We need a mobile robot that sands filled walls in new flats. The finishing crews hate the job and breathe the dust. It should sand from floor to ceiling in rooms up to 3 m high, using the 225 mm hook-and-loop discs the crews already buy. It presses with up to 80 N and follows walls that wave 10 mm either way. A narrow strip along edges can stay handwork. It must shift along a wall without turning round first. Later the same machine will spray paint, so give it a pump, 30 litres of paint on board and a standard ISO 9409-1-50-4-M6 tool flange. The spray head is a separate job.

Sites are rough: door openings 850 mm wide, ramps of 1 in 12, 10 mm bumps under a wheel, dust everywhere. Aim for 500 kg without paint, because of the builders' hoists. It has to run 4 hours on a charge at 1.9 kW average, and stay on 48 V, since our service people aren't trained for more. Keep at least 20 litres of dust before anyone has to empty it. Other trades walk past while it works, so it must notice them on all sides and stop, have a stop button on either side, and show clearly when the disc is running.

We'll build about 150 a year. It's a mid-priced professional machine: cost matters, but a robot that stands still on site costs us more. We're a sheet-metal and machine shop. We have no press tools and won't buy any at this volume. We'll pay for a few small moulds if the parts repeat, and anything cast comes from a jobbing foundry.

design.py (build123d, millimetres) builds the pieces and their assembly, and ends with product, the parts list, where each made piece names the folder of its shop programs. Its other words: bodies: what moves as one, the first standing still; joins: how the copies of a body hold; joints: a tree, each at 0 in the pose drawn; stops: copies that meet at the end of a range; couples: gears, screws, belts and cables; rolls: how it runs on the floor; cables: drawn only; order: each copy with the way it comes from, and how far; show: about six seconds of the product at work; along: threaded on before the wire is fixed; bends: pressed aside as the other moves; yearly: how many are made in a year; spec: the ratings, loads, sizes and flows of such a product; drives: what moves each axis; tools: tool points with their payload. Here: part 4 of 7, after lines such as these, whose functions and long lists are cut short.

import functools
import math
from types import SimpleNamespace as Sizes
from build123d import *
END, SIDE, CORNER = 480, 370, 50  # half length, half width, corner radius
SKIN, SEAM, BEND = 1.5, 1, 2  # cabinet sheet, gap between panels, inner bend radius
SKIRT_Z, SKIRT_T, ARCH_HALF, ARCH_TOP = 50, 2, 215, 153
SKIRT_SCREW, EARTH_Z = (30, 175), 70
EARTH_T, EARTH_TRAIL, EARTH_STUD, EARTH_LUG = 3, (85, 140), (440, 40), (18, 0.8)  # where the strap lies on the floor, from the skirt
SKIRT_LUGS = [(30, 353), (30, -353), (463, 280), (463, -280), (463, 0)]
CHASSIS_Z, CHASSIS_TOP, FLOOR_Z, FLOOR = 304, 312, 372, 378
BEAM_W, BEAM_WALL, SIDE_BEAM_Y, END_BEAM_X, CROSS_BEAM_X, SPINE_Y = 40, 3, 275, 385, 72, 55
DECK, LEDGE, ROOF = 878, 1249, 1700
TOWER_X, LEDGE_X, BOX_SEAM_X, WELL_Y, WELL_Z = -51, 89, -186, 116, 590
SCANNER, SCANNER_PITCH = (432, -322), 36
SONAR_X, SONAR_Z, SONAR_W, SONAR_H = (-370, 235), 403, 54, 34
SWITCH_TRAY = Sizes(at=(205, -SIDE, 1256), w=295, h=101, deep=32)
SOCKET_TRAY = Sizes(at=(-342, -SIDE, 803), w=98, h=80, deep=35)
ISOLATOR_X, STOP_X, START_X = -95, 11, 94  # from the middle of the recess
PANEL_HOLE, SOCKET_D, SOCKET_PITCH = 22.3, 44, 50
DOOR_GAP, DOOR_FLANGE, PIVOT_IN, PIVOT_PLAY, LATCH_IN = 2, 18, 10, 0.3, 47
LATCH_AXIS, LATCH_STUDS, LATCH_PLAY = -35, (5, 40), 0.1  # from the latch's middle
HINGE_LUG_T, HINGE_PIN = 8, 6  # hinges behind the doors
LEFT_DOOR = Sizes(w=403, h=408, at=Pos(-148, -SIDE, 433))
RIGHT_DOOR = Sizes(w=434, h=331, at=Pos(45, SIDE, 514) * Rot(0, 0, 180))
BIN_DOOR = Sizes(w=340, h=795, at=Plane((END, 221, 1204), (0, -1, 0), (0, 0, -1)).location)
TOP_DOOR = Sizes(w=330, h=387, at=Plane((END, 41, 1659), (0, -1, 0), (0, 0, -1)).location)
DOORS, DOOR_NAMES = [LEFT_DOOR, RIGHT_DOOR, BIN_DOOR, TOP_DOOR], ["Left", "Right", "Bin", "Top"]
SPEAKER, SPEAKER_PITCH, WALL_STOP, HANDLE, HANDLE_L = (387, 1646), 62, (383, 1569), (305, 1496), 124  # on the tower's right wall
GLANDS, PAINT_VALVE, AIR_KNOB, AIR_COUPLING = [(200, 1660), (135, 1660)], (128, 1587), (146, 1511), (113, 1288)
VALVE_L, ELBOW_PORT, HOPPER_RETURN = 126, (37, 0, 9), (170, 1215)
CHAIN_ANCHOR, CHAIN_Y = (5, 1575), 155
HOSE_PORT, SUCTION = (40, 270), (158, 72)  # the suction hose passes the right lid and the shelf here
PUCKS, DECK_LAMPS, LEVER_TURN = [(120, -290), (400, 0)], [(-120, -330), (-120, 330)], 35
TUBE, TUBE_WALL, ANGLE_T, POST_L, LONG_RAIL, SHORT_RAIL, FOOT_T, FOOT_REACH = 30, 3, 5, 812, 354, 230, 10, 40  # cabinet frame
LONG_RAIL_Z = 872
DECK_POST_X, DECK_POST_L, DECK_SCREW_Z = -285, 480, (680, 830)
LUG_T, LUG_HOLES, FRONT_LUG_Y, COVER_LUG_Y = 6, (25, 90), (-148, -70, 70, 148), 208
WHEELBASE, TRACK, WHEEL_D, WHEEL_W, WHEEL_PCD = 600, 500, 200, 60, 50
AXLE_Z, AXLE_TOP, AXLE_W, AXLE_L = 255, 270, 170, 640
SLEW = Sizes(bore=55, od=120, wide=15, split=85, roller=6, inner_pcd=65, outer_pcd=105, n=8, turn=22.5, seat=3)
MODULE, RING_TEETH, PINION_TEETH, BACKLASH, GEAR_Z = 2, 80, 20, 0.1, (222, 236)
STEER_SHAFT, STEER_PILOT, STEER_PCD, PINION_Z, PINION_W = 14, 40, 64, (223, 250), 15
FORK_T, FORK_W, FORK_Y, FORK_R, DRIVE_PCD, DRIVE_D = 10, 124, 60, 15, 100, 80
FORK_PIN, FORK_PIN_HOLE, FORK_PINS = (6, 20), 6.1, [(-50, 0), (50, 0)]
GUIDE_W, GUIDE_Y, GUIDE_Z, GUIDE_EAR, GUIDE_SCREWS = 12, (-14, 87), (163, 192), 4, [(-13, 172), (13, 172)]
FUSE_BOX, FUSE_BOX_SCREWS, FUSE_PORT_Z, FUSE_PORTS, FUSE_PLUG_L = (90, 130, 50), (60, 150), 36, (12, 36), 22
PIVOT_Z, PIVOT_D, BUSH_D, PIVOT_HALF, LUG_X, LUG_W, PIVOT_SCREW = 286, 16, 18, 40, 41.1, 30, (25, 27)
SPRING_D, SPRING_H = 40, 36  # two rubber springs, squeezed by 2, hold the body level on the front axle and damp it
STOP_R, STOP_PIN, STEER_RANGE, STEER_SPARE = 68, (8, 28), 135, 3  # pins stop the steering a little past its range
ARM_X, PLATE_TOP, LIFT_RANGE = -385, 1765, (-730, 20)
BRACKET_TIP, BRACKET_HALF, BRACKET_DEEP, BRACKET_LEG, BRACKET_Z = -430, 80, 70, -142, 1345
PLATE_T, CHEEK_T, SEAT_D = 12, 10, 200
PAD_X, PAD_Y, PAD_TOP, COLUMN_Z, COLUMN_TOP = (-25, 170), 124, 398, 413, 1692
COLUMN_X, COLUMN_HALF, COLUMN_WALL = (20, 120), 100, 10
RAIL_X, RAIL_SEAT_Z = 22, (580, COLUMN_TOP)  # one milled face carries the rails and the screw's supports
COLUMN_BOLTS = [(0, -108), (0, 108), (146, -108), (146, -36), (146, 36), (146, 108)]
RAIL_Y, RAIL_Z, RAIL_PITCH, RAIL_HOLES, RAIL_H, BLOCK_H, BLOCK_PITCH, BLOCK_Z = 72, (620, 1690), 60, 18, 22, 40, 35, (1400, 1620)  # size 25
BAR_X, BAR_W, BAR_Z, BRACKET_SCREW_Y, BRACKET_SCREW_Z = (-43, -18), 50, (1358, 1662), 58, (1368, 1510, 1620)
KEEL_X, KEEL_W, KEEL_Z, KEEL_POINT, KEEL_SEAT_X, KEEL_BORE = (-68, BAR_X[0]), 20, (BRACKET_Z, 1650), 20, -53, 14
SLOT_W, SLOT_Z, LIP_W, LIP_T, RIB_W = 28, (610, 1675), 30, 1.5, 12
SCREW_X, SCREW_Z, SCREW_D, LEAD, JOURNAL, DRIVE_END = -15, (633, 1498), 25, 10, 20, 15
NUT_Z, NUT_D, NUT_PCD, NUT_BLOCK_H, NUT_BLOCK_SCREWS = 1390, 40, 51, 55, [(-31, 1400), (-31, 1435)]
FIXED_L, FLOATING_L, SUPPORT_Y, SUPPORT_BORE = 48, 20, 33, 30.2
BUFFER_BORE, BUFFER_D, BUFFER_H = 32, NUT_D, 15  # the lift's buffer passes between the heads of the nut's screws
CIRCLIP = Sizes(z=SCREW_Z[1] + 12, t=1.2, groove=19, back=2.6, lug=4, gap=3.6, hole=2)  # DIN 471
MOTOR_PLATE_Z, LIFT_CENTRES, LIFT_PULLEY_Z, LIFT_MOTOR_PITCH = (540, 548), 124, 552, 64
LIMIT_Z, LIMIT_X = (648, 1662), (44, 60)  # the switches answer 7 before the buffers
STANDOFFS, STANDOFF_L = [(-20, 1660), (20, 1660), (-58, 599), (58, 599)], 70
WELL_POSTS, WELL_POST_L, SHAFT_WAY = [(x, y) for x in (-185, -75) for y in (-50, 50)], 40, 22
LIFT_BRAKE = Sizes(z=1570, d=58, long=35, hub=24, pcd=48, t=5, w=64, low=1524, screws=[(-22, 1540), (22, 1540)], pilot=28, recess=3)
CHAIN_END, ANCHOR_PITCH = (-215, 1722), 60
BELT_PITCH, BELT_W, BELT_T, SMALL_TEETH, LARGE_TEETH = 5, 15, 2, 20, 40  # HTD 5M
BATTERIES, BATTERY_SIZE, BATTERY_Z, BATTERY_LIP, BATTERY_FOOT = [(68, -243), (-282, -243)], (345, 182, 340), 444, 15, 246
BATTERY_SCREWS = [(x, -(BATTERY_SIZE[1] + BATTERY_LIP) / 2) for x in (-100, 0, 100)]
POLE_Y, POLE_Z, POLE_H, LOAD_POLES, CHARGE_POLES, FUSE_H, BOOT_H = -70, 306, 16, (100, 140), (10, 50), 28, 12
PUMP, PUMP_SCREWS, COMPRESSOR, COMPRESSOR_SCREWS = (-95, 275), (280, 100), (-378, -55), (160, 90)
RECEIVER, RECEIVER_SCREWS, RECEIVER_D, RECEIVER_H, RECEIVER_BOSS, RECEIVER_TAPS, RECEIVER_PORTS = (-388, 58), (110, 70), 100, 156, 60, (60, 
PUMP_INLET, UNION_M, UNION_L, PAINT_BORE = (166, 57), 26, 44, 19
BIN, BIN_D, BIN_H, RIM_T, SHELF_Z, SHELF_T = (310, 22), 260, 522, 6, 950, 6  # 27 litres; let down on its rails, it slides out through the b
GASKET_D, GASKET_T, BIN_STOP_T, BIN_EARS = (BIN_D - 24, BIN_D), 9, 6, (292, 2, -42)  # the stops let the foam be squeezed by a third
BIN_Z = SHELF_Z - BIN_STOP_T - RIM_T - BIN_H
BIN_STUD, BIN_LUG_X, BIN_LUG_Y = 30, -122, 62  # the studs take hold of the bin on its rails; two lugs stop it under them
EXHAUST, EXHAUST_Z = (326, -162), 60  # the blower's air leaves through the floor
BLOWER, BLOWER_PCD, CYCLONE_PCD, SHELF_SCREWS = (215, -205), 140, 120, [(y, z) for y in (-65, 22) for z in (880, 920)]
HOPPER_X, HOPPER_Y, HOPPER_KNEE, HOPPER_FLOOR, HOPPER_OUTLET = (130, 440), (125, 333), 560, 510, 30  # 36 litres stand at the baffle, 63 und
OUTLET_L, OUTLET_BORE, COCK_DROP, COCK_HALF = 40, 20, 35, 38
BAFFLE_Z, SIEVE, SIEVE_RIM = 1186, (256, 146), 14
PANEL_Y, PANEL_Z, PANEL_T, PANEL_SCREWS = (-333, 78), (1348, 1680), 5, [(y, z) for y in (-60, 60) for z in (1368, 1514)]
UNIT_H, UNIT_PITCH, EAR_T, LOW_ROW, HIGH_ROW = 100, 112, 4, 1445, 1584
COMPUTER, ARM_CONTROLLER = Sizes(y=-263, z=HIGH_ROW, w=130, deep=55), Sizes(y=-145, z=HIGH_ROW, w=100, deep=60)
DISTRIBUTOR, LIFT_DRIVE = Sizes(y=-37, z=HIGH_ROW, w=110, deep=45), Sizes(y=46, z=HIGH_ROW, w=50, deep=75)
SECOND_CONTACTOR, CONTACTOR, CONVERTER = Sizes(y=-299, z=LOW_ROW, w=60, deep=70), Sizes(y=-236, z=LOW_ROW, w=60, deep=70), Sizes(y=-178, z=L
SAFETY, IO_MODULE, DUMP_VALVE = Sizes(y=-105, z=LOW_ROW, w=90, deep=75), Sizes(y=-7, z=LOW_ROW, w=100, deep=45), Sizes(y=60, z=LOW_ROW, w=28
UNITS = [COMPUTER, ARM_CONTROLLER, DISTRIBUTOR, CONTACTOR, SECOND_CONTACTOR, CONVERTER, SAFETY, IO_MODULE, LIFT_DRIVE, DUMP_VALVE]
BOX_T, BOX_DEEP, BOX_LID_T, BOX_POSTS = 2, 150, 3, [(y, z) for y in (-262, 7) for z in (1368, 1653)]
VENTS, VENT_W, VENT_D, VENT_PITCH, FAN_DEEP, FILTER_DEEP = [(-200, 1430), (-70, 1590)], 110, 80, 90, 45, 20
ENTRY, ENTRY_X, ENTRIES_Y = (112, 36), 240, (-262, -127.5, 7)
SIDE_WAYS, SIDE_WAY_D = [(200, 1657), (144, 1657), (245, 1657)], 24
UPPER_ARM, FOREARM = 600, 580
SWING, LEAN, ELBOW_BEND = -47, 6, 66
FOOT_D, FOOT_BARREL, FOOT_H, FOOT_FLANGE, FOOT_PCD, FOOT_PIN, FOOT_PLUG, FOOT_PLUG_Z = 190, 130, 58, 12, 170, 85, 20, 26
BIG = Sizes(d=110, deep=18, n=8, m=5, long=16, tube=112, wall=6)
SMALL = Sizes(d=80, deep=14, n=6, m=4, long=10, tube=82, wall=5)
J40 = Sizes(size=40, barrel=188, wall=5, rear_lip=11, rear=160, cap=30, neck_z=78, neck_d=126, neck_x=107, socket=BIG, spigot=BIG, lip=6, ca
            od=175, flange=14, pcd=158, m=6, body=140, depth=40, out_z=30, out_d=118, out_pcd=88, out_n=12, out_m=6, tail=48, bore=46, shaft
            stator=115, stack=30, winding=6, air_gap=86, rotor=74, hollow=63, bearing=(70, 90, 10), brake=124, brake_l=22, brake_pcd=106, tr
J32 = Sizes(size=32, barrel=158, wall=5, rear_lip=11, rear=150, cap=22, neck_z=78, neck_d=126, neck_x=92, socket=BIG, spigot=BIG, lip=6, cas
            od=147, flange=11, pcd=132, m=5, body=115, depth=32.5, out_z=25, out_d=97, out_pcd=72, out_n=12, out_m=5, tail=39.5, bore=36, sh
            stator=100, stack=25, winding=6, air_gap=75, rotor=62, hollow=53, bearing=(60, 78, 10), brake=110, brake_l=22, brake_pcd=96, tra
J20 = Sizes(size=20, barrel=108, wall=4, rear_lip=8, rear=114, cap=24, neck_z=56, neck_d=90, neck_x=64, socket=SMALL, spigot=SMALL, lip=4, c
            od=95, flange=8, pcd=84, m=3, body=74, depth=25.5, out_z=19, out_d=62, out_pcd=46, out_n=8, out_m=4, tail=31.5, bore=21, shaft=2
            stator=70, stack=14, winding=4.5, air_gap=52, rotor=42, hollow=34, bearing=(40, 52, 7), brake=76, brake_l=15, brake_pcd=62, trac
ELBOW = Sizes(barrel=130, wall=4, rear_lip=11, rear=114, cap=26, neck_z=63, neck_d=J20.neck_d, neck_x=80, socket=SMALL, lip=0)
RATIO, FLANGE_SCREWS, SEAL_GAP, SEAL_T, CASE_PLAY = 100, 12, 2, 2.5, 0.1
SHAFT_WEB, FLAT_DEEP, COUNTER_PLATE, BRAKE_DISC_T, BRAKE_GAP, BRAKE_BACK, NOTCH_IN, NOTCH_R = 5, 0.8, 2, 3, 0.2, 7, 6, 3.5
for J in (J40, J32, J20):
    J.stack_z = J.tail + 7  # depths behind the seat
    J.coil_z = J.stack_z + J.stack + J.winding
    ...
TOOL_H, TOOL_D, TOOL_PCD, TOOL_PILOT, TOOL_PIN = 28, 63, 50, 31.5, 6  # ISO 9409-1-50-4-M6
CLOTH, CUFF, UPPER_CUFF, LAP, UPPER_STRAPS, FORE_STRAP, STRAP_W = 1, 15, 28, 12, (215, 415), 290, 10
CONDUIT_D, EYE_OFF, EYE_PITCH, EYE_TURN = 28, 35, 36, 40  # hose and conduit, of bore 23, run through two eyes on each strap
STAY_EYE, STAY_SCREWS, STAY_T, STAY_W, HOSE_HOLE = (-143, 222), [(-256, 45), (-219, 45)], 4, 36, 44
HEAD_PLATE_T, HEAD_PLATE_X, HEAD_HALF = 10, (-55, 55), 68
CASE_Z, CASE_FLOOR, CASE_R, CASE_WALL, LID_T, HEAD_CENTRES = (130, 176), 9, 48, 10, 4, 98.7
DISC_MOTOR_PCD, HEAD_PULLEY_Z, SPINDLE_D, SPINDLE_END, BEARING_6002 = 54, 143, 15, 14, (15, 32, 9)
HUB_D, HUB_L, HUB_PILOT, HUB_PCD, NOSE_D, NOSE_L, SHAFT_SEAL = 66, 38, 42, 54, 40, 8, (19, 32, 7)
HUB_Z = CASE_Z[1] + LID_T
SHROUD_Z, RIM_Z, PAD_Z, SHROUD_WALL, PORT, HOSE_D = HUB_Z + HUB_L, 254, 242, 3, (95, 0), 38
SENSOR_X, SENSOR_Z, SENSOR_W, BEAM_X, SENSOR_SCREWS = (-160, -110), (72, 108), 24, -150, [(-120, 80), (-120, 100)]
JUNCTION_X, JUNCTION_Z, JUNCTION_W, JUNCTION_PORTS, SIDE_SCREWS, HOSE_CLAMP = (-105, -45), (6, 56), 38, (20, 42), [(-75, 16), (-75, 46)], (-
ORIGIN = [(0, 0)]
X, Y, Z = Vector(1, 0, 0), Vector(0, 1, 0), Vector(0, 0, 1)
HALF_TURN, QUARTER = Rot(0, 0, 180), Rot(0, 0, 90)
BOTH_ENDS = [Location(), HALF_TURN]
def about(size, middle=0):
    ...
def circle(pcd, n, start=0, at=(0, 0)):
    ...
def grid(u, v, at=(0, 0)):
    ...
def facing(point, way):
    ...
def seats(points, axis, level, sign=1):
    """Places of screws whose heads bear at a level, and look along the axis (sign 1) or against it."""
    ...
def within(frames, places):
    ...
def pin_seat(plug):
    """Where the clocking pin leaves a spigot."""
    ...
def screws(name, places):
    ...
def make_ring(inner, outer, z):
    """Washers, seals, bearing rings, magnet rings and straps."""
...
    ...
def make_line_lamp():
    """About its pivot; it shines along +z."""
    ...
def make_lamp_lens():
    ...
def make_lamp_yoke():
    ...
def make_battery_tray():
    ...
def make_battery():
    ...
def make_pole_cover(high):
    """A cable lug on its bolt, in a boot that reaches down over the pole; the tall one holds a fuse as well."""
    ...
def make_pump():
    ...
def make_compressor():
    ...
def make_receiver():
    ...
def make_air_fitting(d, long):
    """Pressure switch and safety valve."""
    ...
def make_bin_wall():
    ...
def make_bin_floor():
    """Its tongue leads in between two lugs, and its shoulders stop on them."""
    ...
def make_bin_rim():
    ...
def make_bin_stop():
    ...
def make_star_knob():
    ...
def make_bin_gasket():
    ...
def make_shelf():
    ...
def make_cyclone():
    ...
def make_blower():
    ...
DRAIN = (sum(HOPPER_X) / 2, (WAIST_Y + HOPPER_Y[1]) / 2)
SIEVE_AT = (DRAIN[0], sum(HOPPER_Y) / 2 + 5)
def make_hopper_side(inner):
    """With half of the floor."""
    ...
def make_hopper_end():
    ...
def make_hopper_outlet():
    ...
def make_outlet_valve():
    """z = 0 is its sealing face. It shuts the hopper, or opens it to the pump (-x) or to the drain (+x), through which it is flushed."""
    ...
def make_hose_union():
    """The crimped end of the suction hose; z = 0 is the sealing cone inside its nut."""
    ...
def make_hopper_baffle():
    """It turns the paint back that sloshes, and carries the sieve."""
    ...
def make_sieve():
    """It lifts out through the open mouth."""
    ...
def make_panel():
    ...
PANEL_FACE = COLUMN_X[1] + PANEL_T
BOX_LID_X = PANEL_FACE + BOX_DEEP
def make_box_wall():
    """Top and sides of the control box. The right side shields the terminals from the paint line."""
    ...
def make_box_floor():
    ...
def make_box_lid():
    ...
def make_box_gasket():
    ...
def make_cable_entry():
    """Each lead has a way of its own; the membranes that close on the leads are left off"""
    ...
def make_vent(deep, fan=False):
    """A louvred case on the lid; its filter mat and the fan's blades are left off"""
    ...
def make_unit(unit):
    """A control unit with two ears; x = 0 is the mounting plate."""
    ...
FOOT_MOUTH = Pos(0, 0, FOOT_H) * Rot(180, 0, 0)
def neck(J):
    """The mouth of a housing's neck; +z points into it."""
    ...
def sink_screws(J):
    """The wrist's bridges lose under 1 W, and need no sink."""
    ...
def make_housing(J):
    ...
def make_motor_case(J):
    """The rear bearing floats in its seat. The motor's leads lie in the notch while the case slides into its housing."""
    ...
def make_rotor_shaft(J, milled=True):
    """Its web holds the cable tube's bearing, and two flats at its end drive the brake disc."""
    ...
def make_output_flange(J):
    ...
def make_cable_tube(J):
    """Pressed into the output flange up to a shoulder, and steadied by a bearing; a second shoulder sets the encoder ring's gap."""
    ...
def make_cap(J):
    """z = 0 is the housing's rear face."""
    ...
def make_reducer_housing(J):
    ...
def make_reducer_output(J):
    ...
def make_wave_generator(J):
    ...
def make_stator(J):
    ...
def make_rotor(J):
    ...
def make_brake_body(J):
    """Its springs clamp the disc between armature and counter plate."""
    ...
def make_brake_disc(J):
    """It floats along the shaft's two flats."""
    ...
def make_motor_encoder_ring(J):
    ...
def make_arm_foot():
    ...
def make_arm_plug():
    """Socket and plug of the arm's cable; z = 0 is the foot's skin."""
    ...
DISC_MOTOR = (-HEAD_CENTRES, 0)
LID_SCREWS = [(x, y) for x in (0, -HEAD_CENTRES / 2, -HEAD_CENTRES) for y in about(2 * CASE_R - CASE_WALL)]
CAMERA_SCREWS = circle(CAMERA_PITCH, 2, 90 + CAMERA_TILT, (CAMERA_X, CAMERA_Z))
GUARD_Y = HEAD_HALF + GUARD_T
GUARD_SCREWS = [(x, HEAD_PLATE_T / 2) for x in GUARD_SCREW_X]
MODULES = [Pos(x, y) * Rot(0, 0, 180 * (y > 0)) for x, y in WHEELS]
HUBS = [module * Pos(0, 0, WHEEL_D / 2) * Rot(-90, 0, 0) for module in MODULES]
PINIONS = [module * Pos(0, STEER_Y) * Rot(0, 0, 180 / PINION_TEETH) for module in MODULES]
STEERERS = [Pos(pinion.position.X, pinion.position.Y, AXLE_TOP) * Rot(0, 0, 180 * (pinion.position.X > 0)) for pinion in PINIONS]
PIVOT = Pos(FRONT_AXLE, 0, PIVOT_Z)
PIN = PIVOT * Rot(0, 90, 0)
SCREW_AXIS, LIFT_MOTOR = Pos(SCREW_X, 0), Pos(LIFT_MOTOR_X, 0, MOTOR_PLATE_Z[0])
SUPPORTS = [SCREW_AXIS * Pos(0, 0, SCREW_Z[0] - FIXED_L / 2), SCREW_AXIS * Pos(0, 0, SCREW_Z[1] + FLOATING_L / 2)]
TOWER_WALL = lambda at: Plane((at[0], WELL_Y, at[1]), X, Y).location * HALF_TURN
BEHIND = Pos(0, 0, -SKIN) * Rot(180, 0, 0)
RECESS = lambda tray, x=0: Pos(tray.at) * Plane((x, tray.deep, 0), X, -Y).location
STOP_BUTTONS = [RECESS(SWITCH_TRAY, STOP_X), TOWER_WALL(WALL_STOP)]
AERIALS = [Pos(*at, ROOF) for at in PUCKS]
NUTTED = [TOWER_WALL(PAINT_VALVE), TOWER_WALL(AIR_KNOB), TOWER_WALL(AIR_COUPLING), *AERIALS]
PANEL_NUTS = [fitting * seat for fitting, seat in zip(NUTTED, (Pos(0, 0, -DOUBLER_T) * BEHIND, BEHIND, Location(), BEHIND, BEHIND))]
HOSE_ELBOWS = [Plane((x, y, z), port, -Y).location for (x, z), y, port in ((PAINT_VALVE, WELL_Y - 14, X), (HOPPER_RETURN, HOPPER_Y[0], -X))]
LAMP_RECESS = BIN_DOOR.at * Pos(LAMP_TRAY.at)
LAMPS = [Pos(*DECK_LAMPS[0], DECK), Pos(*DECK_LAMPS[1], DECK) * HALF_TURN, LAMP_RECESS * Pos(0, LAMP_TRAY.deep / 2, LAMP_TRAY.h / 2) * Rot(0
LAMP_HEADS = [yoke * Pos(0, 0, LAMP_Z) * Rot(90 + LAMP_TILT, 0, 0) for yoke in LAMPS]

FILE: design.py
LATCHES = [door.at * Pos(door.w - LATCH_IN, 0, door.h / 2) for door in DOORS]
TONGUES = within(LATCHES, [Pos(0, 0, LATCH_AXIS)])
HINGES = [door.at * Pos(PIVOT_IN, PIVOT_IN, z) for door in DOORS for z in about(door.h + 2 * PIVOT_PLAY + HINGE_LUG_T, door.h / 2)]
PANEL_LUGS = [Pos(SKIN - END, y, FLOOR) for y in FRONT_LUG_Y] + [end * Pos(SKIN - END, COVER_LUG_Y, FLOOR) for end in BOTH_ENDS[::-1]]
PANEL_LUGS += [Pos(BIN[0] + BIN_LUG_X - LUG_T, y, FLOOR) for y in about(2 * BIN_LUG_Y, BIN[1])]
BIN_AT, BIN_KNOBS = Pos(*BIN, BIN_Z), circle(*BIN_EARS, BIN)
on_poles = lambda x: [Pos(at[0] + x, at[1] + POLE_Y, BATTERY_Z + POLE_Z) for at in BATTERIES]
SHELF_TOP = SHELF_Z + SHELF_T
VENTS_AT = [Plane((BOX_LID_X + BOX_LID_T, *at), Y, X).location for at in VENTS]
RECEIVER_AT, OUTLET_VALVE = Pos(*RECEIVER, FLOOR), Pos(*DRAIN, HOPPER_FLOOR - OUTLET_L)
AIR_TAPS = within([RECEIVER_AT], seats([(0, z) for z in RECEIVER_TAPS], "x", RECEIVER_BOSS))
UNIONS = [OUTLET_VALVE * facing((-COCK_HALF, 0, -COCK_DROP), -X), Pos(*PUMP, FLOOR) * facing((PUMP_INLET[0], 0, PUMP_INLET[1]), X)]
FUSE_BOX_AT = Pos(0, 0, CHASSIS_Z) * Rot(180, 0, 0)
STRAP_LUGS = within(BOTH_ENDS, [Plane((END - SKIRT_T - EARTH_T, 0, EARTH_Z), Z, -X).location])
CHASSIS_LUGS = within(BOTH_ENDS, [Plane((*EARTH_STUD, CHASSIS_Z), -Y, -Z).location])
ANCHORS = [TOWER_WALL(CHAIN_ANCHOR), Plane((CHAIN_END[0], BRACKET_HALF, CHAIN_END[1]), X, Y).location]

# The arm, from the foot outward: OUT is the frame of a joint's output, HOUSING that of its housing
FOOT = Pos(ARM_X, 0, PLATE_TOP)
FOOT_SEAM, ARM_PLUG = FOOT * QUARTER, FOOT * facing((0, FOOT_BARREL / 2, FOOT_PLUG_Z), Y)
plugged = lambda mouth, J: mouth * Pos(0, 0, -J.mouth)
seated = lambda out, J: out * Pos(0, 0, J20.mouth) * neck(J).inverse()
OUT_1 = plugged(FOOT * FOOT_MOUTH, J32)
HOUSING_1 = OUT_1 * Rot(0, 0, 90 - SWING)
OUT_2 = plugged(HOUSING_1 * neck(J32), J40)
HOUSING_2 = OUT_2 * Rot(0, 0, 180 - LEAN)
HOUSING_3 = HOUSING_2 * Pos(UPPER_ARM, 0, J32.neck_z - J40.neck_z) * HALF_TURN
OUT_3 = HOUSING_3 * Rot(0, 0, 180 - ELBOW_BEND)

ELBOW_AT = OUT_3 * Pos(0, 0, J32.mouth) * Rot(180, 0, 0)
HOUSING_4 = ELBOW_AT * Pos(FOREARM, 0, J20.neck_z - ELBOW.neck_z) * HALF_TURN
OUT_4 = HOUSING_4 * Rot(0, 0, -LEAN - ELBOW_BEND)
HOUSING_5 = seated(OUT_4, J20)
OUT_5 = HOUSING_5 * Rot(0, 0, SWING - 90)
HOUSING_6 = OUT_6 = seated(OUT_5, J20)
TOOL = OUT_6 * Pos(0, 0, J20.mouth)
HEAD = TOOL * Pos(0, 0, TOOL_H)
ARM = [
    Sizes(name="J1", J=J32, housing=HOUSING_1, out=OUT_1, holds="shoulder", turns="carriage", pose=SWING, limit=175, speed=120),
    Sizes(name="J2", J=J40, housing=HOUSING_2, out=OUT_2, holds="upper arm", turns="shoulder", pose=LEAN, limit=175, speed=120),
    Sizes(name="J3", J=J32, housing=HOUSING_3, out=OUT_3, holds="upper arm", turns="forearm", pose=-ELBOW_BEND, limit=160, speed=150),
    Sizes(name="J4", J=J20, housing=HOUSING_4, out=OUT_4, holds="forearm", turns="wrist 1", pose=-LEAN - ELBOW_BEND, limit=175, speed=180),
    Sizes(name="J5", J=J20, housing=HOUSING_5, out=OUT_5, holds="wrist 1", turns="wrist 2", pose=SWING + 90, limit=175, speed=180),
    Sizes(name="J6", J=J20, housing=HOUSING_6, out=OUT_6, holds="wrist 2", turns="tool", pose=0, limit=175, speed=180),
]
LARGE_SOCKETS = [(FOOT * FOOT_MOUTH, FOOT_BARREL), (HOUSING_1 * neck(J32), J32.neck_d), (HOUSING_2 * neck(J40), J40.neck_d),
    (HOUSING_3 * neck(J32), J32.neck_d), (ELBOW_AT * Rot(180, 0, 0), ELBOW.barrel)]
SMALL_SOCKETS = [ELBOW_AT * neck(ELBOW), HOUSING_4 * neck(J20), HOUSING_5 * neck(J20), HOUSING_6 * neck(J20), TOOL]
CAPS = [(joint.housing * Pos(0, 0, -joint.J.rear), joint.J) for joint in ARM] + [(ELBOW_AT * Pos(0, 0, -ELBOW.rear), ELBOW)]
along_tube = lambda housing, J, x: housing * Pos(x, 0, -J.neck_z) * Rot(0, 90, 0)
LINK_PINS = [mouth * pin_seat(BIG) for mouth, _ in LARGE_SOCKETS] + within(SMALL_SOCKETS, [pin_seat(SMALL)])
STRAPS = [along_tube(HOUSING_2, J40, x) * Rot(0, 0, EYE_TURN) for x in UPPER_STRAPS] + [along_tube(ELBOW_AT, ELBOW, FORE_STRAP) * Rot(0, 0, -90)]
COOLED = [joint for joint in ARM if sink_screws(joint.J)]
TIES = [Plane((-222, 30, 2056), Z, (-0.2, -1, 0)).location, HOUSING_2 * Plane((782, 0, 130), X, (0, -1, 0.8)).location]  # at the tops of the hose's two arches
DISC_MOTOR_AT = HEAD * Pos(*DISC_MOTOR, CASE_Z[0])
PULLEYS = [(SCREW_AXIS * Pos(0, 0, LIFT_PULLEY_Z), DRIVE_END), (Pos(LIFT_MOTOR_X, 0, LIFT_PULLEY_Z), 16),
    (HEAD * Pos(0, 0, HEAD_PULLEY_Z), SPINDLE_END), (HEAD * Pos(*DISC_MOTOR, HEAD_PULLEY_Z), 14)]
GUARDS, SENSOR_Y = [HEAD * Pos(0, HEAD_HALF), HEAD * Pos(0, -GUARD_Y)], GUARD_Y + SENSOR_W / 2
GUARD_SEATS = [place for side in (1, -1) for place in (  # for each guard, four from inside and four from outside
    *seats(SENSOR_SCREWS + SIDE_SCREWS, "y", side * HEAD_HALF, -side), *seats(GUARD_SCREWS + CAMERA_SCREWS, "y", side * GUARD_Y, side))]


def copies(piece, places):
    return [place * piece for place in places]


def housings(J, z=0):
    return [joint.housing * Pos(0, 0, z) for joint in ARM if joint.J is J]


def outputs(J):
    return [joint.out for joint in ARM if joint.J is J]


def each_joint(places):
    return [joint.housing * place for joint in ARM for place in places(joint.J)]


BEAM_Z = (CHASSIS_TOP + FLOOR_Z) / 2
BEAM_WAYS = [facing((*at, BEAM_Z), out) * Pos(0, 0, BEAM_W / 2) for at, out in (
    *[((side * CROSS_BEAM_X, 0), X * side) for side in (-1, 1)], *[(at, Y * math.copysign(1, at[1])) for at in SPINES])]
COVER_SCREWS = [
    *seats(lug_holes(FRONT_LUG_Y), "x", -END, -1),  # 1 to 8: left box, well floor, right box
    *within(BOTH_ENDS, seats(lug_holes([-COVER_LUG_Y]), "x", END)),  # 9 to 12: scanner covers
    *[place for side in (-1, 1) for place in seats([(DECK_POST_X, z) for z in DECK_SCREW_Z], "y", side * WELL_Y, -side)],  # 13 to 16: well walls
    *seats(STANDOFFS, "x", COVER_X, -1),  # 17 to 20
    *seats(rail_screws(ROOF_RAILS), "z", ROOF),  # 21 to 26
    *seats(rail_screws(LEDGE_RAILS), "z", LEDGE),  # 27 to 30
    *seats(AERIAL_SCREWS, "x", TOWER_X, -1),  # 31, 32
    *seats(WELL_POSTS, "z", WELL_FLOOR),  # 33 to 36
    *seats(BOX_POSTS, "x", BOX_LID_X + BOX_LID_T),  # 37 to 40
]
PANEL_SEATS = [  # of screws that have nuts
    *seats(WALL_SCREWS, "y", WELL_Y + 4),  # 1 to 6: loudspeaker, chain
    *within([RECESS(SOCKET_TRAY)], seats(grid(SOCKET_PITCH, SOCKET_PITCH), "z", 4)),  # 7 to 10
]
EARTH_SEATS = within(BOTH_ENDS, seats([(0, EARTH_Z)], "x", END))
LOCK_NUTS = [*within(PANEL_SEATS, [Pos(0, 0, -4) * BEHIND]), *within(LATCHES, seats([(0, z) for z in LATCH_STUDS], "y", SKIN)),
    *within(STRAP_LUGS, [Pos(0, 0, EARTH_LUG[1])])]
UNIT_SCREWS = [
    *seats([(unit.y, z) for unit in UNITS for z in about(UNIT_PITCH, unit.z)], "x", PANEL_FACE + EAR_T),  # 1 to 20
    *within(VENTS_AT, seats(grid(VENT_PITCH, VENT_PITCH), "z", -BOX_LID_T, -1)),  # 21 to 28
    *within(CHASSIS_LUGS, [Pos(0, 0, EARTH_LUG[1])]),  # 29, 30
]
EQUIPMENT_SCREWS = [  # four each, and three for a battery
    *seats(grid(*PUMP_SCREWS, PUMP), "z", FLOOR + 6), *seats(grid(*COMPRESSOR_SCREWS, COMPRESSOR), "z", FLOOR + 6),
    *seats(SHELF_SCREWS, "x", COLUMN_X[1] + SHELF_T), *seats(circle(CYCLONE_PCD, 4, 45, BIN), "z", SHELF_TOP + 6), *seats(circle(BLOWER_PCD, 4, 45, BLOWER), "z", SHELF_TOP + 6),
    *seats(PANEL_SCREWS, "x", PANEL_FACE), *within([Pos(BATTERIES[0])], seats(BATTERY_SCREWS, "z", BATTERY_Z + 6)),
    *seats(STAY_SCREWS, "z", PLATE_TOP + STAY_T),  # 28, 29
    *seats(LIFT_BRAKE.screws, "x", RAIL_X - LIFT_BRAKE.t, -1),  # 30, 31
    *within([Pos(BATTERIES[1])], seats(BATTERY_SCREWS, "z", BATTERY_Z + 6)),  # 32 to 34
    *within([RECEIVER_AT], seats(grid(*RECEIVER_SCREWS), "z", 6)),  # 35 to 38
    *within([FUSE_BOX_AT], seats(grid(*FUSE_BOX_SCREWS), "z", 6)),  # 39 to 42
]
HEAD_SCREWS = [
    *seats(circle(DISC_MOTOR_PCD, 4, 45, DISC_MOTOR), "z", CASE_Z[0] + 4),  # 1 to 4: motor
    *seats(circle(HUB_PCD, 4, 45), "z", CASE_Z[1], -1),  # 5 to 8: spindle housing
    *seats(LID_SCREWS, "z", HUB_Z),  # 9 to 14
]

if __name__ == "__main__":
    assembly = Compound(children=[
        make_chassis_plate(),  # Chassis plate-1
        *copies(make_side_beam(), [end * Pos(0, -SIDE_BEAM_Y, BEAM_Z) for end in BOTH_ENDS]),  # Side beam
        *copies(make_end_beam(), [end * Pos(END_BEAM_X, 0, BEAM_Z) * QUARTER for end in BOTH_ENDS]),  # End beam
        *copies(make_cross_beam(), [end * Pos(-CROSS_BEAM_X, 0, BEAM_Z) * QUARTER for end in BOTH_ENDS]),  # Cross beam
        *copies(make_spine_beam(), [Pos(*at, BEAM_Z) for at in SPINES]),  # Spine beam
        *copies(make_grommet(24, 18, BEAM_W), BEAM_WAYS),  # Beam grommet
        *copies(make_grommet(WAY_D, 22, CHASSIS_TOP - CHASSIS_Z), seats(CHASSIS_WAYS, "z", CHASSIS_Z, -1)),  # Chassis grommet
        Pos(*FLOOR_WAY, FLOOR) * make_grommet(WAY_D, 22, FLOOR - FLOOR_Z),  # Floor grommet-1
        Pos(*EXHAUST, FLOOR) * make_grommet(HOSE_HOLE, HOSE_D, FLOOR - FLOOR_Z),  # Exhaust grommet-1
        make_floor_plate(),  # Floor plate-1
        *copies(make_edge_carrier(), BOTH_ENDS),  # Edge carrier
        make_column_pad(),  # Column pad-1
        *copies(make_skirt_hanger(), BOTH_ENDS),  # Skirt hanger
        *copies(make_panel_lug(), PANEL_LUGS),  # Panel lug
        *copies(make_deck_post(), [Pos(DECK_POST_X - side * TUBE / 2, side * (WELL_Y + SKIN), FLOOR) * Rot(0, 0, 90 - 90 * side) for side in (-1, 1)]),  # Deck post
        *copies(make_battery_tray(), map(Pos, BATTERIES)),  # Battery tray
        *copies(make_short_rail(), BIN_RAILS + ROOF_RAILS + LEDGE_RAILS),  # Short rail
        *copies(make_skirt(), BOTH_ENDS),  # Skirt
        *copies(make_skirt_lug(), [Pos(*at, CHASSIS_Z) for at in turned_too(SKIRT_LUGS)]),  # Skirt lug
        *copies(make_chassis_cover(), BOTH_ENDS),  # Chassis cover
        *copies(make_earth_strap(), BOTH_ENDS),  # Earth strap
        *copies(make_earth_lug(), STRAP_LUGS + CHASSIS_LUGS),  # Earth lug
        FUSE_BOX_AT * make_fuse_box(),  # Wheel fuse box-1
        *screws("Skirt screw", seats(turned_too(SKIRT_LUGS), "z", CHASSIS_TOP + SKIN)),  # Skirt screw
        *screws("Hanger screw", within(BOTH_ENDS, seats([(x, SKIRT_SCREW[1]) for x in about(2 * SKIRT_SCREW[0])], "y", SIDE))),  # Hanger screw
        *copies(make_bumper(), BOTH_ENDS),  # Safety edge
        *copies(make_scanner(), [end * Pos(*SCANNER, CHASSIS_TOP) for end in BOTH_ENDS]),  # Laser scanner
        *screws("Scanner screw", seats(turned_too(SCANNER_SCREWS), "z", CHASSIS_Z, -1)),  # Scanner screw
        *copies(make_axle_plate(), [Pos(FRONT_AXLE, 0), Pos(REAR_AXLE, 0)]),  # Axle plate
        PIVOT * make_pivot_block(),  # Pivot block-1
        *copies(make_pivot_lug(), [Pos(x, 0, PIVOT_Z) for x in PIVOT_LUG_X]),  # Pivot lug
        *copies(make_pivot_bush(), [PIVOT * Rot(0, 90 * side, 0) * Pos(0, 0, PIVOT_HALF) for side in (-1, 1)]),  # Pivot bush
        PIN * make_pivot_pin(),  # Pivot pin-1
        PIN * Pos(0, 0, LUG_X + LUG_W) * make_ring(8.4, 24, (0, 2)),  # Pin washer-1
        *screws("Pin screw", [PIN * Pos(0, 0, LUG_X + LUG_W + 2)]),  # Pin screw, thread lock
        *screws("Pivot screw", within([Pos(FRONT_AXLE, 0)], seats(PIVOT_SCREWS, "z", AXLE_Z, -1)) + seats([(x, y) for x in PIVOT_LUG_X for y in about(2 * PIVOT_SCREW[1])], "z", PIVOT_Z - 3, -1)),  # Pivot screw, thread lock
        *copies(make_rocker_buffer(), [Pos(*at, CHASSIS_Z) for at in ROCKER_BUFFERS]),  # Rocker buffer
        *copies(make_rocker_buffer(SPRING_D, SPRING_H), [Pos(*at, CHASSIS_Z) for at in ROCKER_SPRINGS]),  # Rocker spring
        *copies(make_axle_spacer(), [Pos(*at, AXLE_TOP) for at in AXLE_SPACERS]),  # Axle spacer
        *screws("Axle screw", seats(AXLE_SPACERS, "z", AXLE_Z, -1)),  # Axle screw, thread lock
        *copies(make_slew_outer_ring(), within(MODULES, [Pos(0, 0, AXLE_Z + SLEW.seat) * Rot(180, 0, 0)])),  # Slew bearing outer ring
        *copies(make_slew_inner_ring(), within(MODULES, [Pos(0, 0, SLEW_Z)])),  # Slew bearing inner ring
        *screws("Slew outer screw", within(MODULES, seats(circle(SLEW.outer_pcd, SLEW.n, SLEW.turn), "z", SLEW_Z + 5.4, -1))),  # Slew outer screw, thread lock
        *screws("Slew inner screw", within(MODULES, seats(SLEW_SCREWS, "z", FORK_Z, -1))),  # Slew inner screw, thread lock
        *copies(make_ring_gear(), within(MODULES, [Pos(0, 0, GEAR_Z[0])])),  # Ring gear
        *copies(make_dowel(*STOP_PIN), within(MODULES, [Pos(*GEAR_STOP, GEAR_Z[0]), *seats(FIXED_STOPS, "z", AXLE_TOP, -1)])),  # Stop pin
        *copies(make_fork(), MODULES),  # Wheel fork
        *copies(make_dowel(*FORK_PIN), within(MODULES, seats(FORK_PINS, "z", GEAR_Z[1], -1))),  # Fork pin
        *copies(make_cable_guide(), MODULES),  # Cable guide
        *screws("Guide screw", within(MODULES, seats(GUIDE_SCREWS, "y", FORK_Y + FORK_T + GUIDE_EAR))),  # Guide screw, nylon patch
        *copies(make_wheel_drive_case(), HUBS),  # Wheel drive case
        *copies(make_wheel_drive_flange(), HUBS),  # Wheel drive flange
        *screws("Drive screw", within(HUBS, seats(circle(DRIVE_PCD, 6), "z", FORK_Y + FORK_T))),  # Drive screw, thread lock
        *copies(make_wheel_centre(), HUBS),  # Wheel centre
        *copies(make_tyre(), HUBS),  # Tyre
        *screws("Wheel screw", within(HUBS, seats(circle(WHEEL_PCD, 6), "z", -WHEEL_W / 2 - 1, -1))),  # Wheel screw, thread lock
        *copies(make_steering_motor(), STEERERS),  # Steering motor
        *copies(make_steering_shaft(), within(PINIONS, [Pos(0, 0, AXLE_TOP)])),  # Steering shaft
        *screws("Steering screw", within(STEERERS, seats(circle(STEER_PCD, 4, 45), "z", AXLE_Z - AXLE_TOP, -1))),  # Steering screw, thread lock
        *copies(make_pinion(), within(PINIONS, [Pos(0, 0, PINION_Z[0])])),  # Pinion
        *copies(make_ring(5.3, 20, (-1.5, 0)), within(PINIONS, [Pos(0, 0, PINION_Z[0])])),  # Pinion washer
        *screws("Pinion screw", within(PINIONS, seats(ORIGIN, "z", PINION_Z[0] - 1.5, -1))),  # Pinion screw, thread lock
        Pos(sum(COLUMN_X) / 2, 0) * make_column(),  # Column-1
        make_column_foot(),  # Column foot-1
        make_motor_plate(),  # Motor plate-1
        *screws("Column bolt", seats(COLUMN_BOLTS, "z", COLUMN_Z)),  # Column bolt
        *copies(make_profile_rail(), [Pos(RAIL_X, y) for y in RAILS_Y]),  # Profile rail
        *copies(make_rail_block(), [Pos(RAIL_X, y, z) for y in RAILS_Y for z in BLOCK_Z]),  # Rail block
        *screws("Rail screw", seats([(y, z) for y in RAILS_Y for z in RAIL_SCREW_Z], "x", RAIL_X - RAIL_H + 9, -1)),  # Rail screw
        *copies(make_carriage_bar(), [Pos(0, y) for y in RAILS_Y]),  # Carriage bar
        *screws("Block screw", within([Pos(0, y) for y in RAILS_Y], seats(BLOCK_SCREWS, "x", BAR_X[0] + 7, -1))),  # Block screw
        make_nut_block(),  # Nut block-1
        *screws("Nut block screw", [place for side in (-1, 1) for place in seats(NUT_BLOCK_SCREWS, "y", side * (RAIL_Y + BAR_W / 2), side)]),  # Nut block screw, thread lock
        SCREW_AXIS * make_ball_screw(),  # Ball screw-1
        SCREW_AXIS * Pos(0, 0, NUT_Z) * make_ball_nut(),  # Ball nut-1
        *screws("Nut screw", seats(circle(NUT_PCD, 4, 45, (SCREW_X, 0)), "z", NUT_Z - 12, -1)),  # Nut screw, thread lock
        SUPPORTS[0] * make_screw_support(FIXED_L, grid(2 * SUPPORT_Y, 26)),  # Fixed support-1
        SUPPORTS[0] * make_ring(JOURNAL, 30, about(FIXED_L)),  # Fixed support inner ring-1
        SUPPORTS[1] * make_screw_support(FLOATING_L, [(y, 0) for y in about(2 * SUPPORT_Y)]),  # Floating support-1
        SUPPORTS[1] * make_ring(JOURNAL, 30, (-FLOATING_L / 2, 2)),  # Floating support inner ring-1
        SCREW_AXIS * Pos(0, 0, CIRCLIP.z) * make_circlip(),  # Circlip-1
        *screws("Support screw", seats(FIXED_SCREWS + FLOATING_SCREWS, "x", SCREW_X, -1)),  # Support screw
        *copies(make_ring(BUFFER_BORE, BUFFER_D, (0, BUFFER_H)), [SCREW_AXIS * Pos(0, 0, z) for z in (SCREW_Z[0], SCREW_Z[1] - BUFFER_H)]),  # Lift buffer
        LIFT_MOTOR * make_lift_motor(),  # Lift motor-1
        LIFT_MOTOR * make_motor_shaft(PULLEYS[1][1], LIFT_PULLEY_Z - MOTOR_PLATE_Z[0]),  # Lift motor shaft-1
        *screws("Lift motor screw", seats(LIFT_MOTOR_SCREWS, "z", MOTOR_PLATE_Z[1])),  # Lift motor screw
        PULLEYS[0][0] * make_pulley(LARGE_TEETH, PULLEYS[0][1]),  # Screw pulley-1
        PULLEYS[1][0] * make_pulley(SMALL_TEETH, PULLEYS[1][1]),  # Lift motor pulley-1
        PULLEYS[2][0] * make_pulley(LARGE_TEETH, PULLEYS[2][1]),  # Spindle pulley-1
        PULLEYS[3][0] * make_pulley(SMALL_TEETH, PULLEYS[3][1]),  # Disc motor pulley-1
        *screws("Set screw", [place * facing((0, shaft / 2 + 6, 23.5), Y) for place, shaft in PULLEYS]),  # Set screw, thread lock
        PULLEYS[0][0] * make_belt(LIFT_CENTRES),  # Lift belt-1
        PULLEYS[2][0] * make_belt(HEAD_CENTRES),  # Disc belt-1
        *copies(make_limit_switch(), [Pos(0, -COLUMN_HALF, z) for z in LIMIT_Z]),  # Limit switch
        *screws("Limit screw", seats(LIMIT_SCREWS, "y", -COLUMN_HALF - 12, -1)),  # Limit screw
        make_brake_bracket(),  # Brake bracket-1
        SCREW_AXIS * make_brake_pilot(),  # Brake pilot-1
        make_screw_brake(),  # Screw brake-1
        SCREW_AXIS * Pos(0, 0, LIFT_BRAKE.z) * make_brake_hub(),  # Screw brake hub-1
        *screws("Brake bolt", seats(BRAKE_BOLTS, "z", LIFT_BRAKE.z + LIFT_BRAKE.long)),  # Brake bolt, thread lock
        *copies(make_hexagon(8, 5, STANDOFF_L, 12, 8), seats(STANDOFFS, "x", RAIL_X, -1)),  # Cover standoff
        *copies(make_hexagon(8, 5, WELL_POST_L, 12, 8), seats(WELL_POSTS, "z", MOTOR_PLATE_Z[1])),  # Floor standoff
        *copies(make_keel(), [Pos(0, y) for y in KEELS_Y]),  # Keel
        make_bracket_back(),  # Bracket back-1
        *copies(make_bracket_cheek(), [Pos(0, y) for y in about(2 * BRACKET_HALF - CHEEK_T)]),  # Bracket cheek
        make_bracket_nose(),  # Bracket nose-1
        FOOT * make_bracket_top(),  # Bracket top-1
        *screws("Bracket screw", seats(BRACKET_SCREWS, "x", KEEL_SEAT_X, -1)),  # Bracket screw, thread lock
        ANCHORS[0] * make_chain_anchor(CHAIN_Y - WELL_Y),  # Fixed chain end-1
        ANCHORS[1] * make_chain_anchor(CHAIN_Y - BRACKET_HALF),  # Moving chain end-1
        make_shell(),  # Shell-1
        make_ledge_wall(),  # Ledge wall-1
        make_step_lid(),  # Step lid-1
        make_step_cove(),  # Step cove-1
        make_roof(),  # Roof-1
        make_ledge_rim(),  # Ledge rim-1
        make_aerial_cover(),  # Aerial cover-1
        make_left_box(),  # Left box-1
        make_left_well_wall(),  # Left well wall-1
        make_left_lid(),  # Left lid-1
        make_right_box(),  # Right box-1
        make_right_well_wall(),  # Right well wall-1
        make_right_lid(),  # Right lid-1
        make_notch_floor(),  # Notch floor-1
        make_well_cover(),  # Well cover-1
        *copies(make_cover_rib(), [Pos(COVER_X - RIB_W / 2, y) for keel in KEELS_Y for y in about(2 * LIP_W - RIB_W, keel)]),  # Cover rib
        *copies(make_slot_lip(), [Pos(COVER_X - RIB_W - LIP_T / 2, y) for y in KEELS_Y]),  # Slot lip
        make_well_floor(),  # Well floor-1
        *copies(make_scanner_cover(), BOTH_ENDS),  # Scanner cover
        Pos(SWITCH_TRAY.at) * make_switch_tray(),  # Switch tray-1
        Pos(SOCKET_TRAY.at) * make_socket_tray(),  # Socket tray-1
        LAMP_RECESS * make_lamp_tray(),  # Lamp tray-1
        LEFT_DOOR.at * make_door(LEFT_DOOR),  # Left door-1

        RIGHT_DOOR.at * make_door(RIGHT_DOOR),  # Right door-1
        BIN_DOOR.at * make_door(BIN_DOOR),  # Bin door-1
        TOP_DOOR.at * make_door(TOP_DOOR),  # Top door-1
        *copies(make_hinge_lug(), HINGES),  # Hinge lug
        *copies(make_dowel(HINGE_PIN, 14), [lug * Rot(0, 180 * k, 0) * Pos(0, 0, -HINGE_LUG_T / 2) for k, lug in enumerate(HINGES)]),  # Hinge pin
        LEFT_DOOR.at * make_door_stop(LEFT_DOOR),  # Left door stop-1
        RIGHT_DOOR.at * make_door_stop(RIGHT_DOOR),  # Right door stop-1
        BIN_DOOR.at * make_door_stop(BIN_DOOR),  # Bin door stop-1
        TOP_DOOR.at * make_door_stop(TOP_DOOR),  # Top door stop-1
        LEFT_DOOR.at * make_door_seal(LEFT_DOOR),  # Left door seal-1
        RIGHT_DOOR.at * make_door_seal(RIGHT_DOOR),  # Right door seal-1
        BIN_DOOR.at * make_door_seal(BIN_DOOR),  # Bin door seal-1
        TOP_DOOR.at * make_door_seal(TOP_DOOR),  # Top door seal-1
        LEFT_DOOR.at * make_hinge_seal(LEFT_DOOR),  # Left hinge seal-1
        RIGHT_DOOR.at * make_hinge_seal(RIGHT_DOOR),  # Right hinge seal-1
        BIN_DOOR.at * make_hinge_seal(BIN_DOOR),  # Bin hinge seal-1
        TOP_DOOR.at * make_hinge_seal(TOP_DOOR),  # Top hinge seal-1
        *copies(make_latch_body(), LATCHES),  # Latch
        *copies(make_latch_tongue(), TONGUES),  # Latch tongue
        *copies(make_frame_post(), [Pos(0, 0, FLOOR + FOOT_T) * post for post in POSTS]),  # Frame post
        *copies(make_post_foot(), [Pos(0, 0, FLOOR) * foot for foot in POST_FEET]),  # Post foot
        Pos(POSTS[0].position.X - (TUBE + LONG_RAIL) / 2, INSIDE - SIDE, LONG_RAIL_Z) * make_long_rail(),  # Long rail-1
        *copies(make_dowel(8, 16), [Pos(*at, FLOOR_Z) for at in TOWER_PINS]),  # Tower pin
        *screws("Frame bolt", seats(FRAME_BOLTS, "z", FLOOR_Z, -1)),  # Frame bolt
        *screws("Cover screw", COVER_SCREWS),  # Cover screw
        *screws("Panel screw", PANEL_SEATS + seats(CHAIN_SCREWS, "y", BRACKET_HALF + 4) + EARTH_SEATS),  # Panel screw
        *copies(make_lock_nut(), LOCK_NUTS),  # Lock nut
        Pos(HANDLE[0], WELL_Y, HANDLE[1]) * make_handle(),  # Handle-1
        *screws("Handle screw", seats(HANDLE_SCREWS, "y", WELL_Y - SKIN, -1)),  # Handle screw
        *copies(make_corner_light(), BOTH_ENDS),  # Corner light
        *copies(make_corner_light(True), BOTH_ENDS),  # Cover light
        *copies(make_range_sensor(), within(BOTH_ENDS, [Plane((x, -SIDE, SONAR_Z), X if x < 0 else -X, -Y).location for x in SONAR_X])),  # Range sensor
        RECESS(SWITCH_TRAY, ISOLATOR_X) * make_isolator(),  # Isolator-1
        RECESS(SWITCH_TRAY, ISOLATOR_X) * make_isolator_knob(),  # Isolator knob-1
        RECESS(SWITCH_TRAY, ISOLATOR_X) * BEHIND * make_contact_block(54, 70),  # Isolator contacts-1
        *copies(make_stop_button(), STOP_BUTTONS),  # Emergency stop button
        RECESS(SWITCH_TRAY, START_X) * make_start_button(),  # Start button-1
        *copies(make_contact_block(32, 45), within(STOP_BUTTONS, [BEHIND])),  # Stop contacts
        RECESS(SWITCH_TRAY, START_X) * BEHIND * make_contact_block(28, 45),  # Start contacts-1
        NUTTED[0] * Rot(0, 0, LEVER_TURN) * make_paint_valve(),  # Paint valve-1
        NUTTED[0] * make_valve_doubler(),  # Valve doubler-1
        NUTTED[0] * facing((0, 0, VALVE_L + 5), -Z) * make_hexagon(24, 18, 17, 12),  # Valve cap-1
        *copies(make_hose_elbow(), HOSE_ELBOWS),  # Hose elbow
        HOSE_ELBOWS[1] * BEHIND * make_hexagon(22, 16, 6),  # Elbow nut-1
        NUTTED[1] * make_air_knob(),  # Air regulator-1
        NUTTED[2] * make_air_coupling(),  # Air coupling-1
        *copies(make_aerial(), AERIALS),  # Aerial
        *copies(make_hexagon(27, 22, 6), PANEL_NUTS),  # Panel nut
        *copies(make_gland(), [TOWER_WALL(at) for at in GLANDS]),  # Cable gland
        *copies(make_hexagon(41, 32, 7), [TOWER_WALL(at) * BEHIND for at in GLANDS]),  # Gland nut
        Pos(*HOSE_PORT, DECK) * make_grommet(HOSE_HOLE, HOSE_D + 0.4, SKIN),  # Hose grommet-1
        TOWER_WALL(SPEAKER) * make_speaker(),  # Loudspeaker-1
        RECESS(SOCKET_TRAY) * make_charge_socket(),  # Charge socket-1
        *copies(make_lamp_yoke(), LAMPS),  # Lamp yoke
        *copies(make_line_lamp(), LAMP_HEADS),  # Line lamp
        *copies(make_lamp_lens(), LAMP_HEADS),  # Lamp lens
        *copies(make_hexagon(13, 8, 6.8), within(LAMPS, [BEHIND])),  # Lamp nut
        *copies(make_battery(), [Pos(*at, BATTERY_Z) for at in BATTERIES]),  # Battery
        *copies(make_pole_cover(FUSE_H), on_poles(LOAD_POLES[0])),  # Main fuse
        *copies(make_pole_cover(FUSE_H), on_poles(CHARGE_POLES[0])),  # Charge fuse
        *copies(make_pole_cover(BOOT_H), on_poles(LOAD_POLES[1]) + on_poles(CHARGE_POLES[1])),  # Pole boot
        Pos(*PUMP, FLOOR) * make_pump(),  # Airless pump-1
        Pos(*COMPRESSOR, FLOOR) * make_compressor(),  # Compressor-1
        RECEIVER_AT * make_receiver(),  # Air receiver-1
        AIR_TAPS[0] * make_air_fitting(16, 32),  # Safety valve-1
        AIR_TAPS[1] * make_air_fitting(24, 40),  # Pressure switch-1
        BIN_AT * make_bin_wall(),  # Bin wall-1
        BIN_AT * make_bin_floor(),  # Bin floor-1
        BIN_AT * make_bin_rim(),  # Bin rim-1
        BIN_AT * Rot(0, 0, 25) * Plane((BIN_D / 2, 0, 340), Z, Y).location * make_handle(tapped=False),  # Bin handle-1
        *copies(make_bin_stop(), [Pos(*at, SHELF_Z) for at in BIN_KNOBS]),  # Bin stop
        *copies(make_star_knob(), [Pos(*at, SHELF_TOP) for at in BIN_KNOBS]),  # Bin knob
        Pos(*BIN, SHELF_Z) * make_bin_gasket(),  # Bin gasket-1
        make_shelf(),  # Extractor shelf-1
        Pos(*BIN, SHELF_TOP) * make_cyclone(),  # Cyclone-1
        Pos(*BLOWER, SHELF_TOP) * make_blower(),  # Blower-1
        make_hopper_side(inner=True),  # Hopper inner side-1
        make_hopper_side(inner=False),  # Hopper outer side-1
        *copies(make_hopper_end(), [Pos(HOPPER_X[0], 0), Pos(HOPPER_X[1] - SKIN, 0)]),  # Hopper end
        Pos(DRAIN) * make_hopper_outlet(),  # Hopper outlet-1
        OUTLET_VALVE * make_outlet_valve(),  # Outlet valve-1
        *copies(make_hose_union(), UNIONS),  # Hose union
        make_hopper_baffle(),  # Hopper baffle-1
        Pos(*SIEVE_AT, BAFFLE_Z + SKIN) * make_sieve(),  # Sieve-1
        make_panel(),  # Electrical plate-1
        make_box_wall(),  # Control box wall-1
        make_box_floor(),  # Control box floor-1
        make_box_lid(),  # Control box lid-1
        make_box_gasket(),  # Control box gasket-1
        *copies(make_hexagon(8, 5, BOX_DEEP, 12, 5), seats(BOX_POSTS, "x", PANEL_FACE)),  # Lid standoff
        *copies(make_cable_entry(), [Pos(ENTRY_X, y, PANEL_Z[0]) for y in ENTRIES_Y]),  # Entry grommet
        *copies(make_grommet(SIDE_WAY_D, 18, BOX_T), seats(SIDE_WAYS, "y", PANEL_Y[1])),  # Side grommet
        VENTS_AT[0] * make_vent(FAN_DEEP, fan=True),  # Filter fan-1
        VENTS_AT[1] * make_vent(FILTER_DEEP),  # Outlet filter-1
        Pos(PANEL_FACE, COMPUTER.y, COMPUTER.z) * make_unit(COMPUTER),  # Computer-1
        Pos(PANEL_FACE, ARM_CONTROLLER.y, ARM_CONTROLLER.z) * make_unit(ARM_CONTROLLER),  # Arm controller-1
        Pos(PANEL_FACE, DISTRIBUTOR.y, DISTRIBUTOR.z) * make_unit(DISTRIBUTOR),  # Power distributor-1
        Pos(PANEL_FACE, DUMP_VALVE.y, DUMP_VALVE.z) * make_unit(DUMP_VALVE),  # Dump valve-1
        *copies(make_unit(CONTACTOR), [Pos(PANEL_FACE, unit.y, unit.z) for unit in (CONTACTOR, SECOND_CONTACTOR)]),  # Contactor
        Pos(PANEL_FACE, CONVERTER.y, CONVERTER.z) * make_unit(CONVERTER),  # Converter-1
        Pos(PANEL_FACE, SAFETY.y, SAFETY.z) * make_unit(SAFETY),  # Safety controller-1
        Pos(PANEL_FACE, IO_MODULE.y, IO_MODULE.z) * make_unit(IO_MODULE),  # IO module-1
        Pos(PANEL_FACE, LIFT_DRIVE.y, LIFT_DRIVE.z) * make_unit(LIFT_DRIVE),  # Lift drive-1
        *screws("Unit screw", UNIT_SCREWS),  # Unit screw
        *screws("Equipment screw", EQUIPMENT_SCREWS),  # Equipment screw
        FOOT * make_arm_foot(),  # Arm foot-1
        *screws("Foot screw", within([FOOT], seats(FOOT_SCREWS, "z", FOOT_FLANGE))),  # Foot screw
        *copies(make_dowel(8, 16), [FOOT * Pos(*at, -7) for at in FOOT_PINS]),  # Foot pin
        ARM_PLUG * make_arm_plug(),  # Arm plug-1
        *copies(make_housing(J40), housings(J40)),  # Housing 40
        *copies(make_motor_case(J40), housings(J40)),  # Motor case 40
        *copies(make_rotor_shaft(J40), housings(J40)),  # Rotor shaft 40
        *copies(make_reducer_housing(J40), housings(J40)),  # Reducer housing 40
        *copies(make_wave_generator(J40), housings(J40)),  # Wave generator 40
        *copies(make_stator(J40), housings(J40)),  # Stator 40
        *copies(make_rotor(J40), housings(J40)),  # Rotor 40
        *copies(make_brake_body(J40), housings(J40)),  # Brake 40
        *copies(make_brake_disc(J40), housings(J40)),  # Brake disc 40
        *copies(make_reducer_output(J40), outputs(J40)),  # Reducer output 40
        *copies(make_output_flange(J40), outputs(J40)),  # Output flange 40
        *copies(make_cable_tube(J40), outputs(J40)),  # Cable tube 40
        *copies(make_bearing_ring(J40.bearing, True), housings(J40, -J40.bearing_z - J40.bearing[2])),  # Rotor bearing outer 40
        *copies(make_bearing_ring(J40.bearing, False), housings(J40, -J40.bearing_z - J40.bearing[2])),  # Rotor bearing inner 40
        *copies(make_motor_encoder_ring(J40), housings(J40)),  # Motor encoder ring 40
        *copies(make_ring(J40.od + 1, J40.barrel - 1, (0, SEAL_T)), housings(J40)),  # Dust seal 40
        *screws("Flange screw 40", within(housings(J40), seats(circle(J40.pcd, FLANGE_SCREWS, 15), "z", J40.flange))),  # Flange screw 40, thread lock
        *screws("Output screw 40", within(outputs(J40), seats(circle(J40.out_pcd, J40.out_n), "z", J40.out_z + J40.web))),  # Output screw 40, thread lock
        *screws("Shaft screw 40", within(housings(J40), seats(circle(J40.in_pcd, 6), "z", -J40.tail - SHAFT_WEB, -1))),  # Shaft screw 40, thread lock
        *copies(make_cap(J40), [place for place, J in CAPS if J is J40]),  # Cap 40
        *copies(make_housing(J32), housings(J32)),  # Housing 32
        *copies(make_motor_case(J32), housings(J32)),  # Motor case 32
        *copies(make_rotor_shaft(J32), housings(J32)),  # Rotor shaft 32
        *copies(make_reducer_housing(J32), housings(J32)),  # Reducer housing 32
        *copies(make_wave_generator(J32), housings(J32)),  # Wave generator 32
        *copies(make_stator(J32), housings(J32)),  # Stator 32
        *copies(make_rotor(J32), housings(J32)),  # Rotor 32
        *copies(make_brake_body(J32), housings(J32)),  # Brake 32
        *copies(make_brake_disc(J32), housings(J32)),  # Brake disc 32
        *copies(make_reducer_output(J32), outputs(J32)),  # Reducer output 32
        *copies(make_output_flange(J32), outputs(J32)),  # Output flange 32
        *copies(make_cable_tube(J32), outputs(J32)),  # Cable tube 32
        *copies(make_bearing_ring(J32.bearing, True), housings(J32, -J32.bearing_z - J32.bearing[2])),  # Rotor bearing outer 32
        *copies(make_bearing_ring(J32.bearing, False), housings(J32, -J32.bearing_z - J32.bearing[2])),  # Rotor bearing inner 32
        *copies(make_motor_encoder_ring(J32), housings(J32)),  # Motor encoder ring 32
        *copies(make_ring(J32.od + 1, J32.barrel - 1, (0, SEAL_T)), housings(J32)),  # Dust seal 32
        *screws("Flange screw 32", within(housings(J32), seats(circle(J32.pcd, FLANGE_SCREWS, 15), "z", J32.flange))),  # Flange screw 32, thread lock
        *screws("Output screw 32", within(outputs(J32), seats(circle(J32.out_pcd, J32.out_n), "z", J32.out_z + J32.web))),  # Output screw 32, thread lock
        *screws("Shaft screw 32", within(housings(J32), seats(circle(J32.in_pcd, 6), "z", -J32.tail - SHAFT_WEB, -1))),  # Shaft screw 32, thread lock
        *copies(make_cap(J32), [place for place, J in CAPS if J is J32]),  # Cap 32
        *copies(make_housing(J20), housings(J20)),  # Housing 20
        *copies(make_motor_case(J20), housings(J20)),  # Motor case 20
        *copies(make_rotor_shaft(J20), housings(J20)),  # Rotor shaft 20
        *copies(make_reducer_housing(J20), housings(J20)),  # Reducer housing 20
        *copies(make_wave_generator(J20), housings(J20)),  # Wave generator 20
        *copies(make_stator(J20), housings(J20)),  # Stator 20
        *copies(make_rotor(J20), housings(J20)),  # Rotor 20
        *copies(make_brake_body(J20), housings(J20)),  # Brake 20
        *copies(make_brake_disc(J20), housings(J20)),  # Brake disc 20
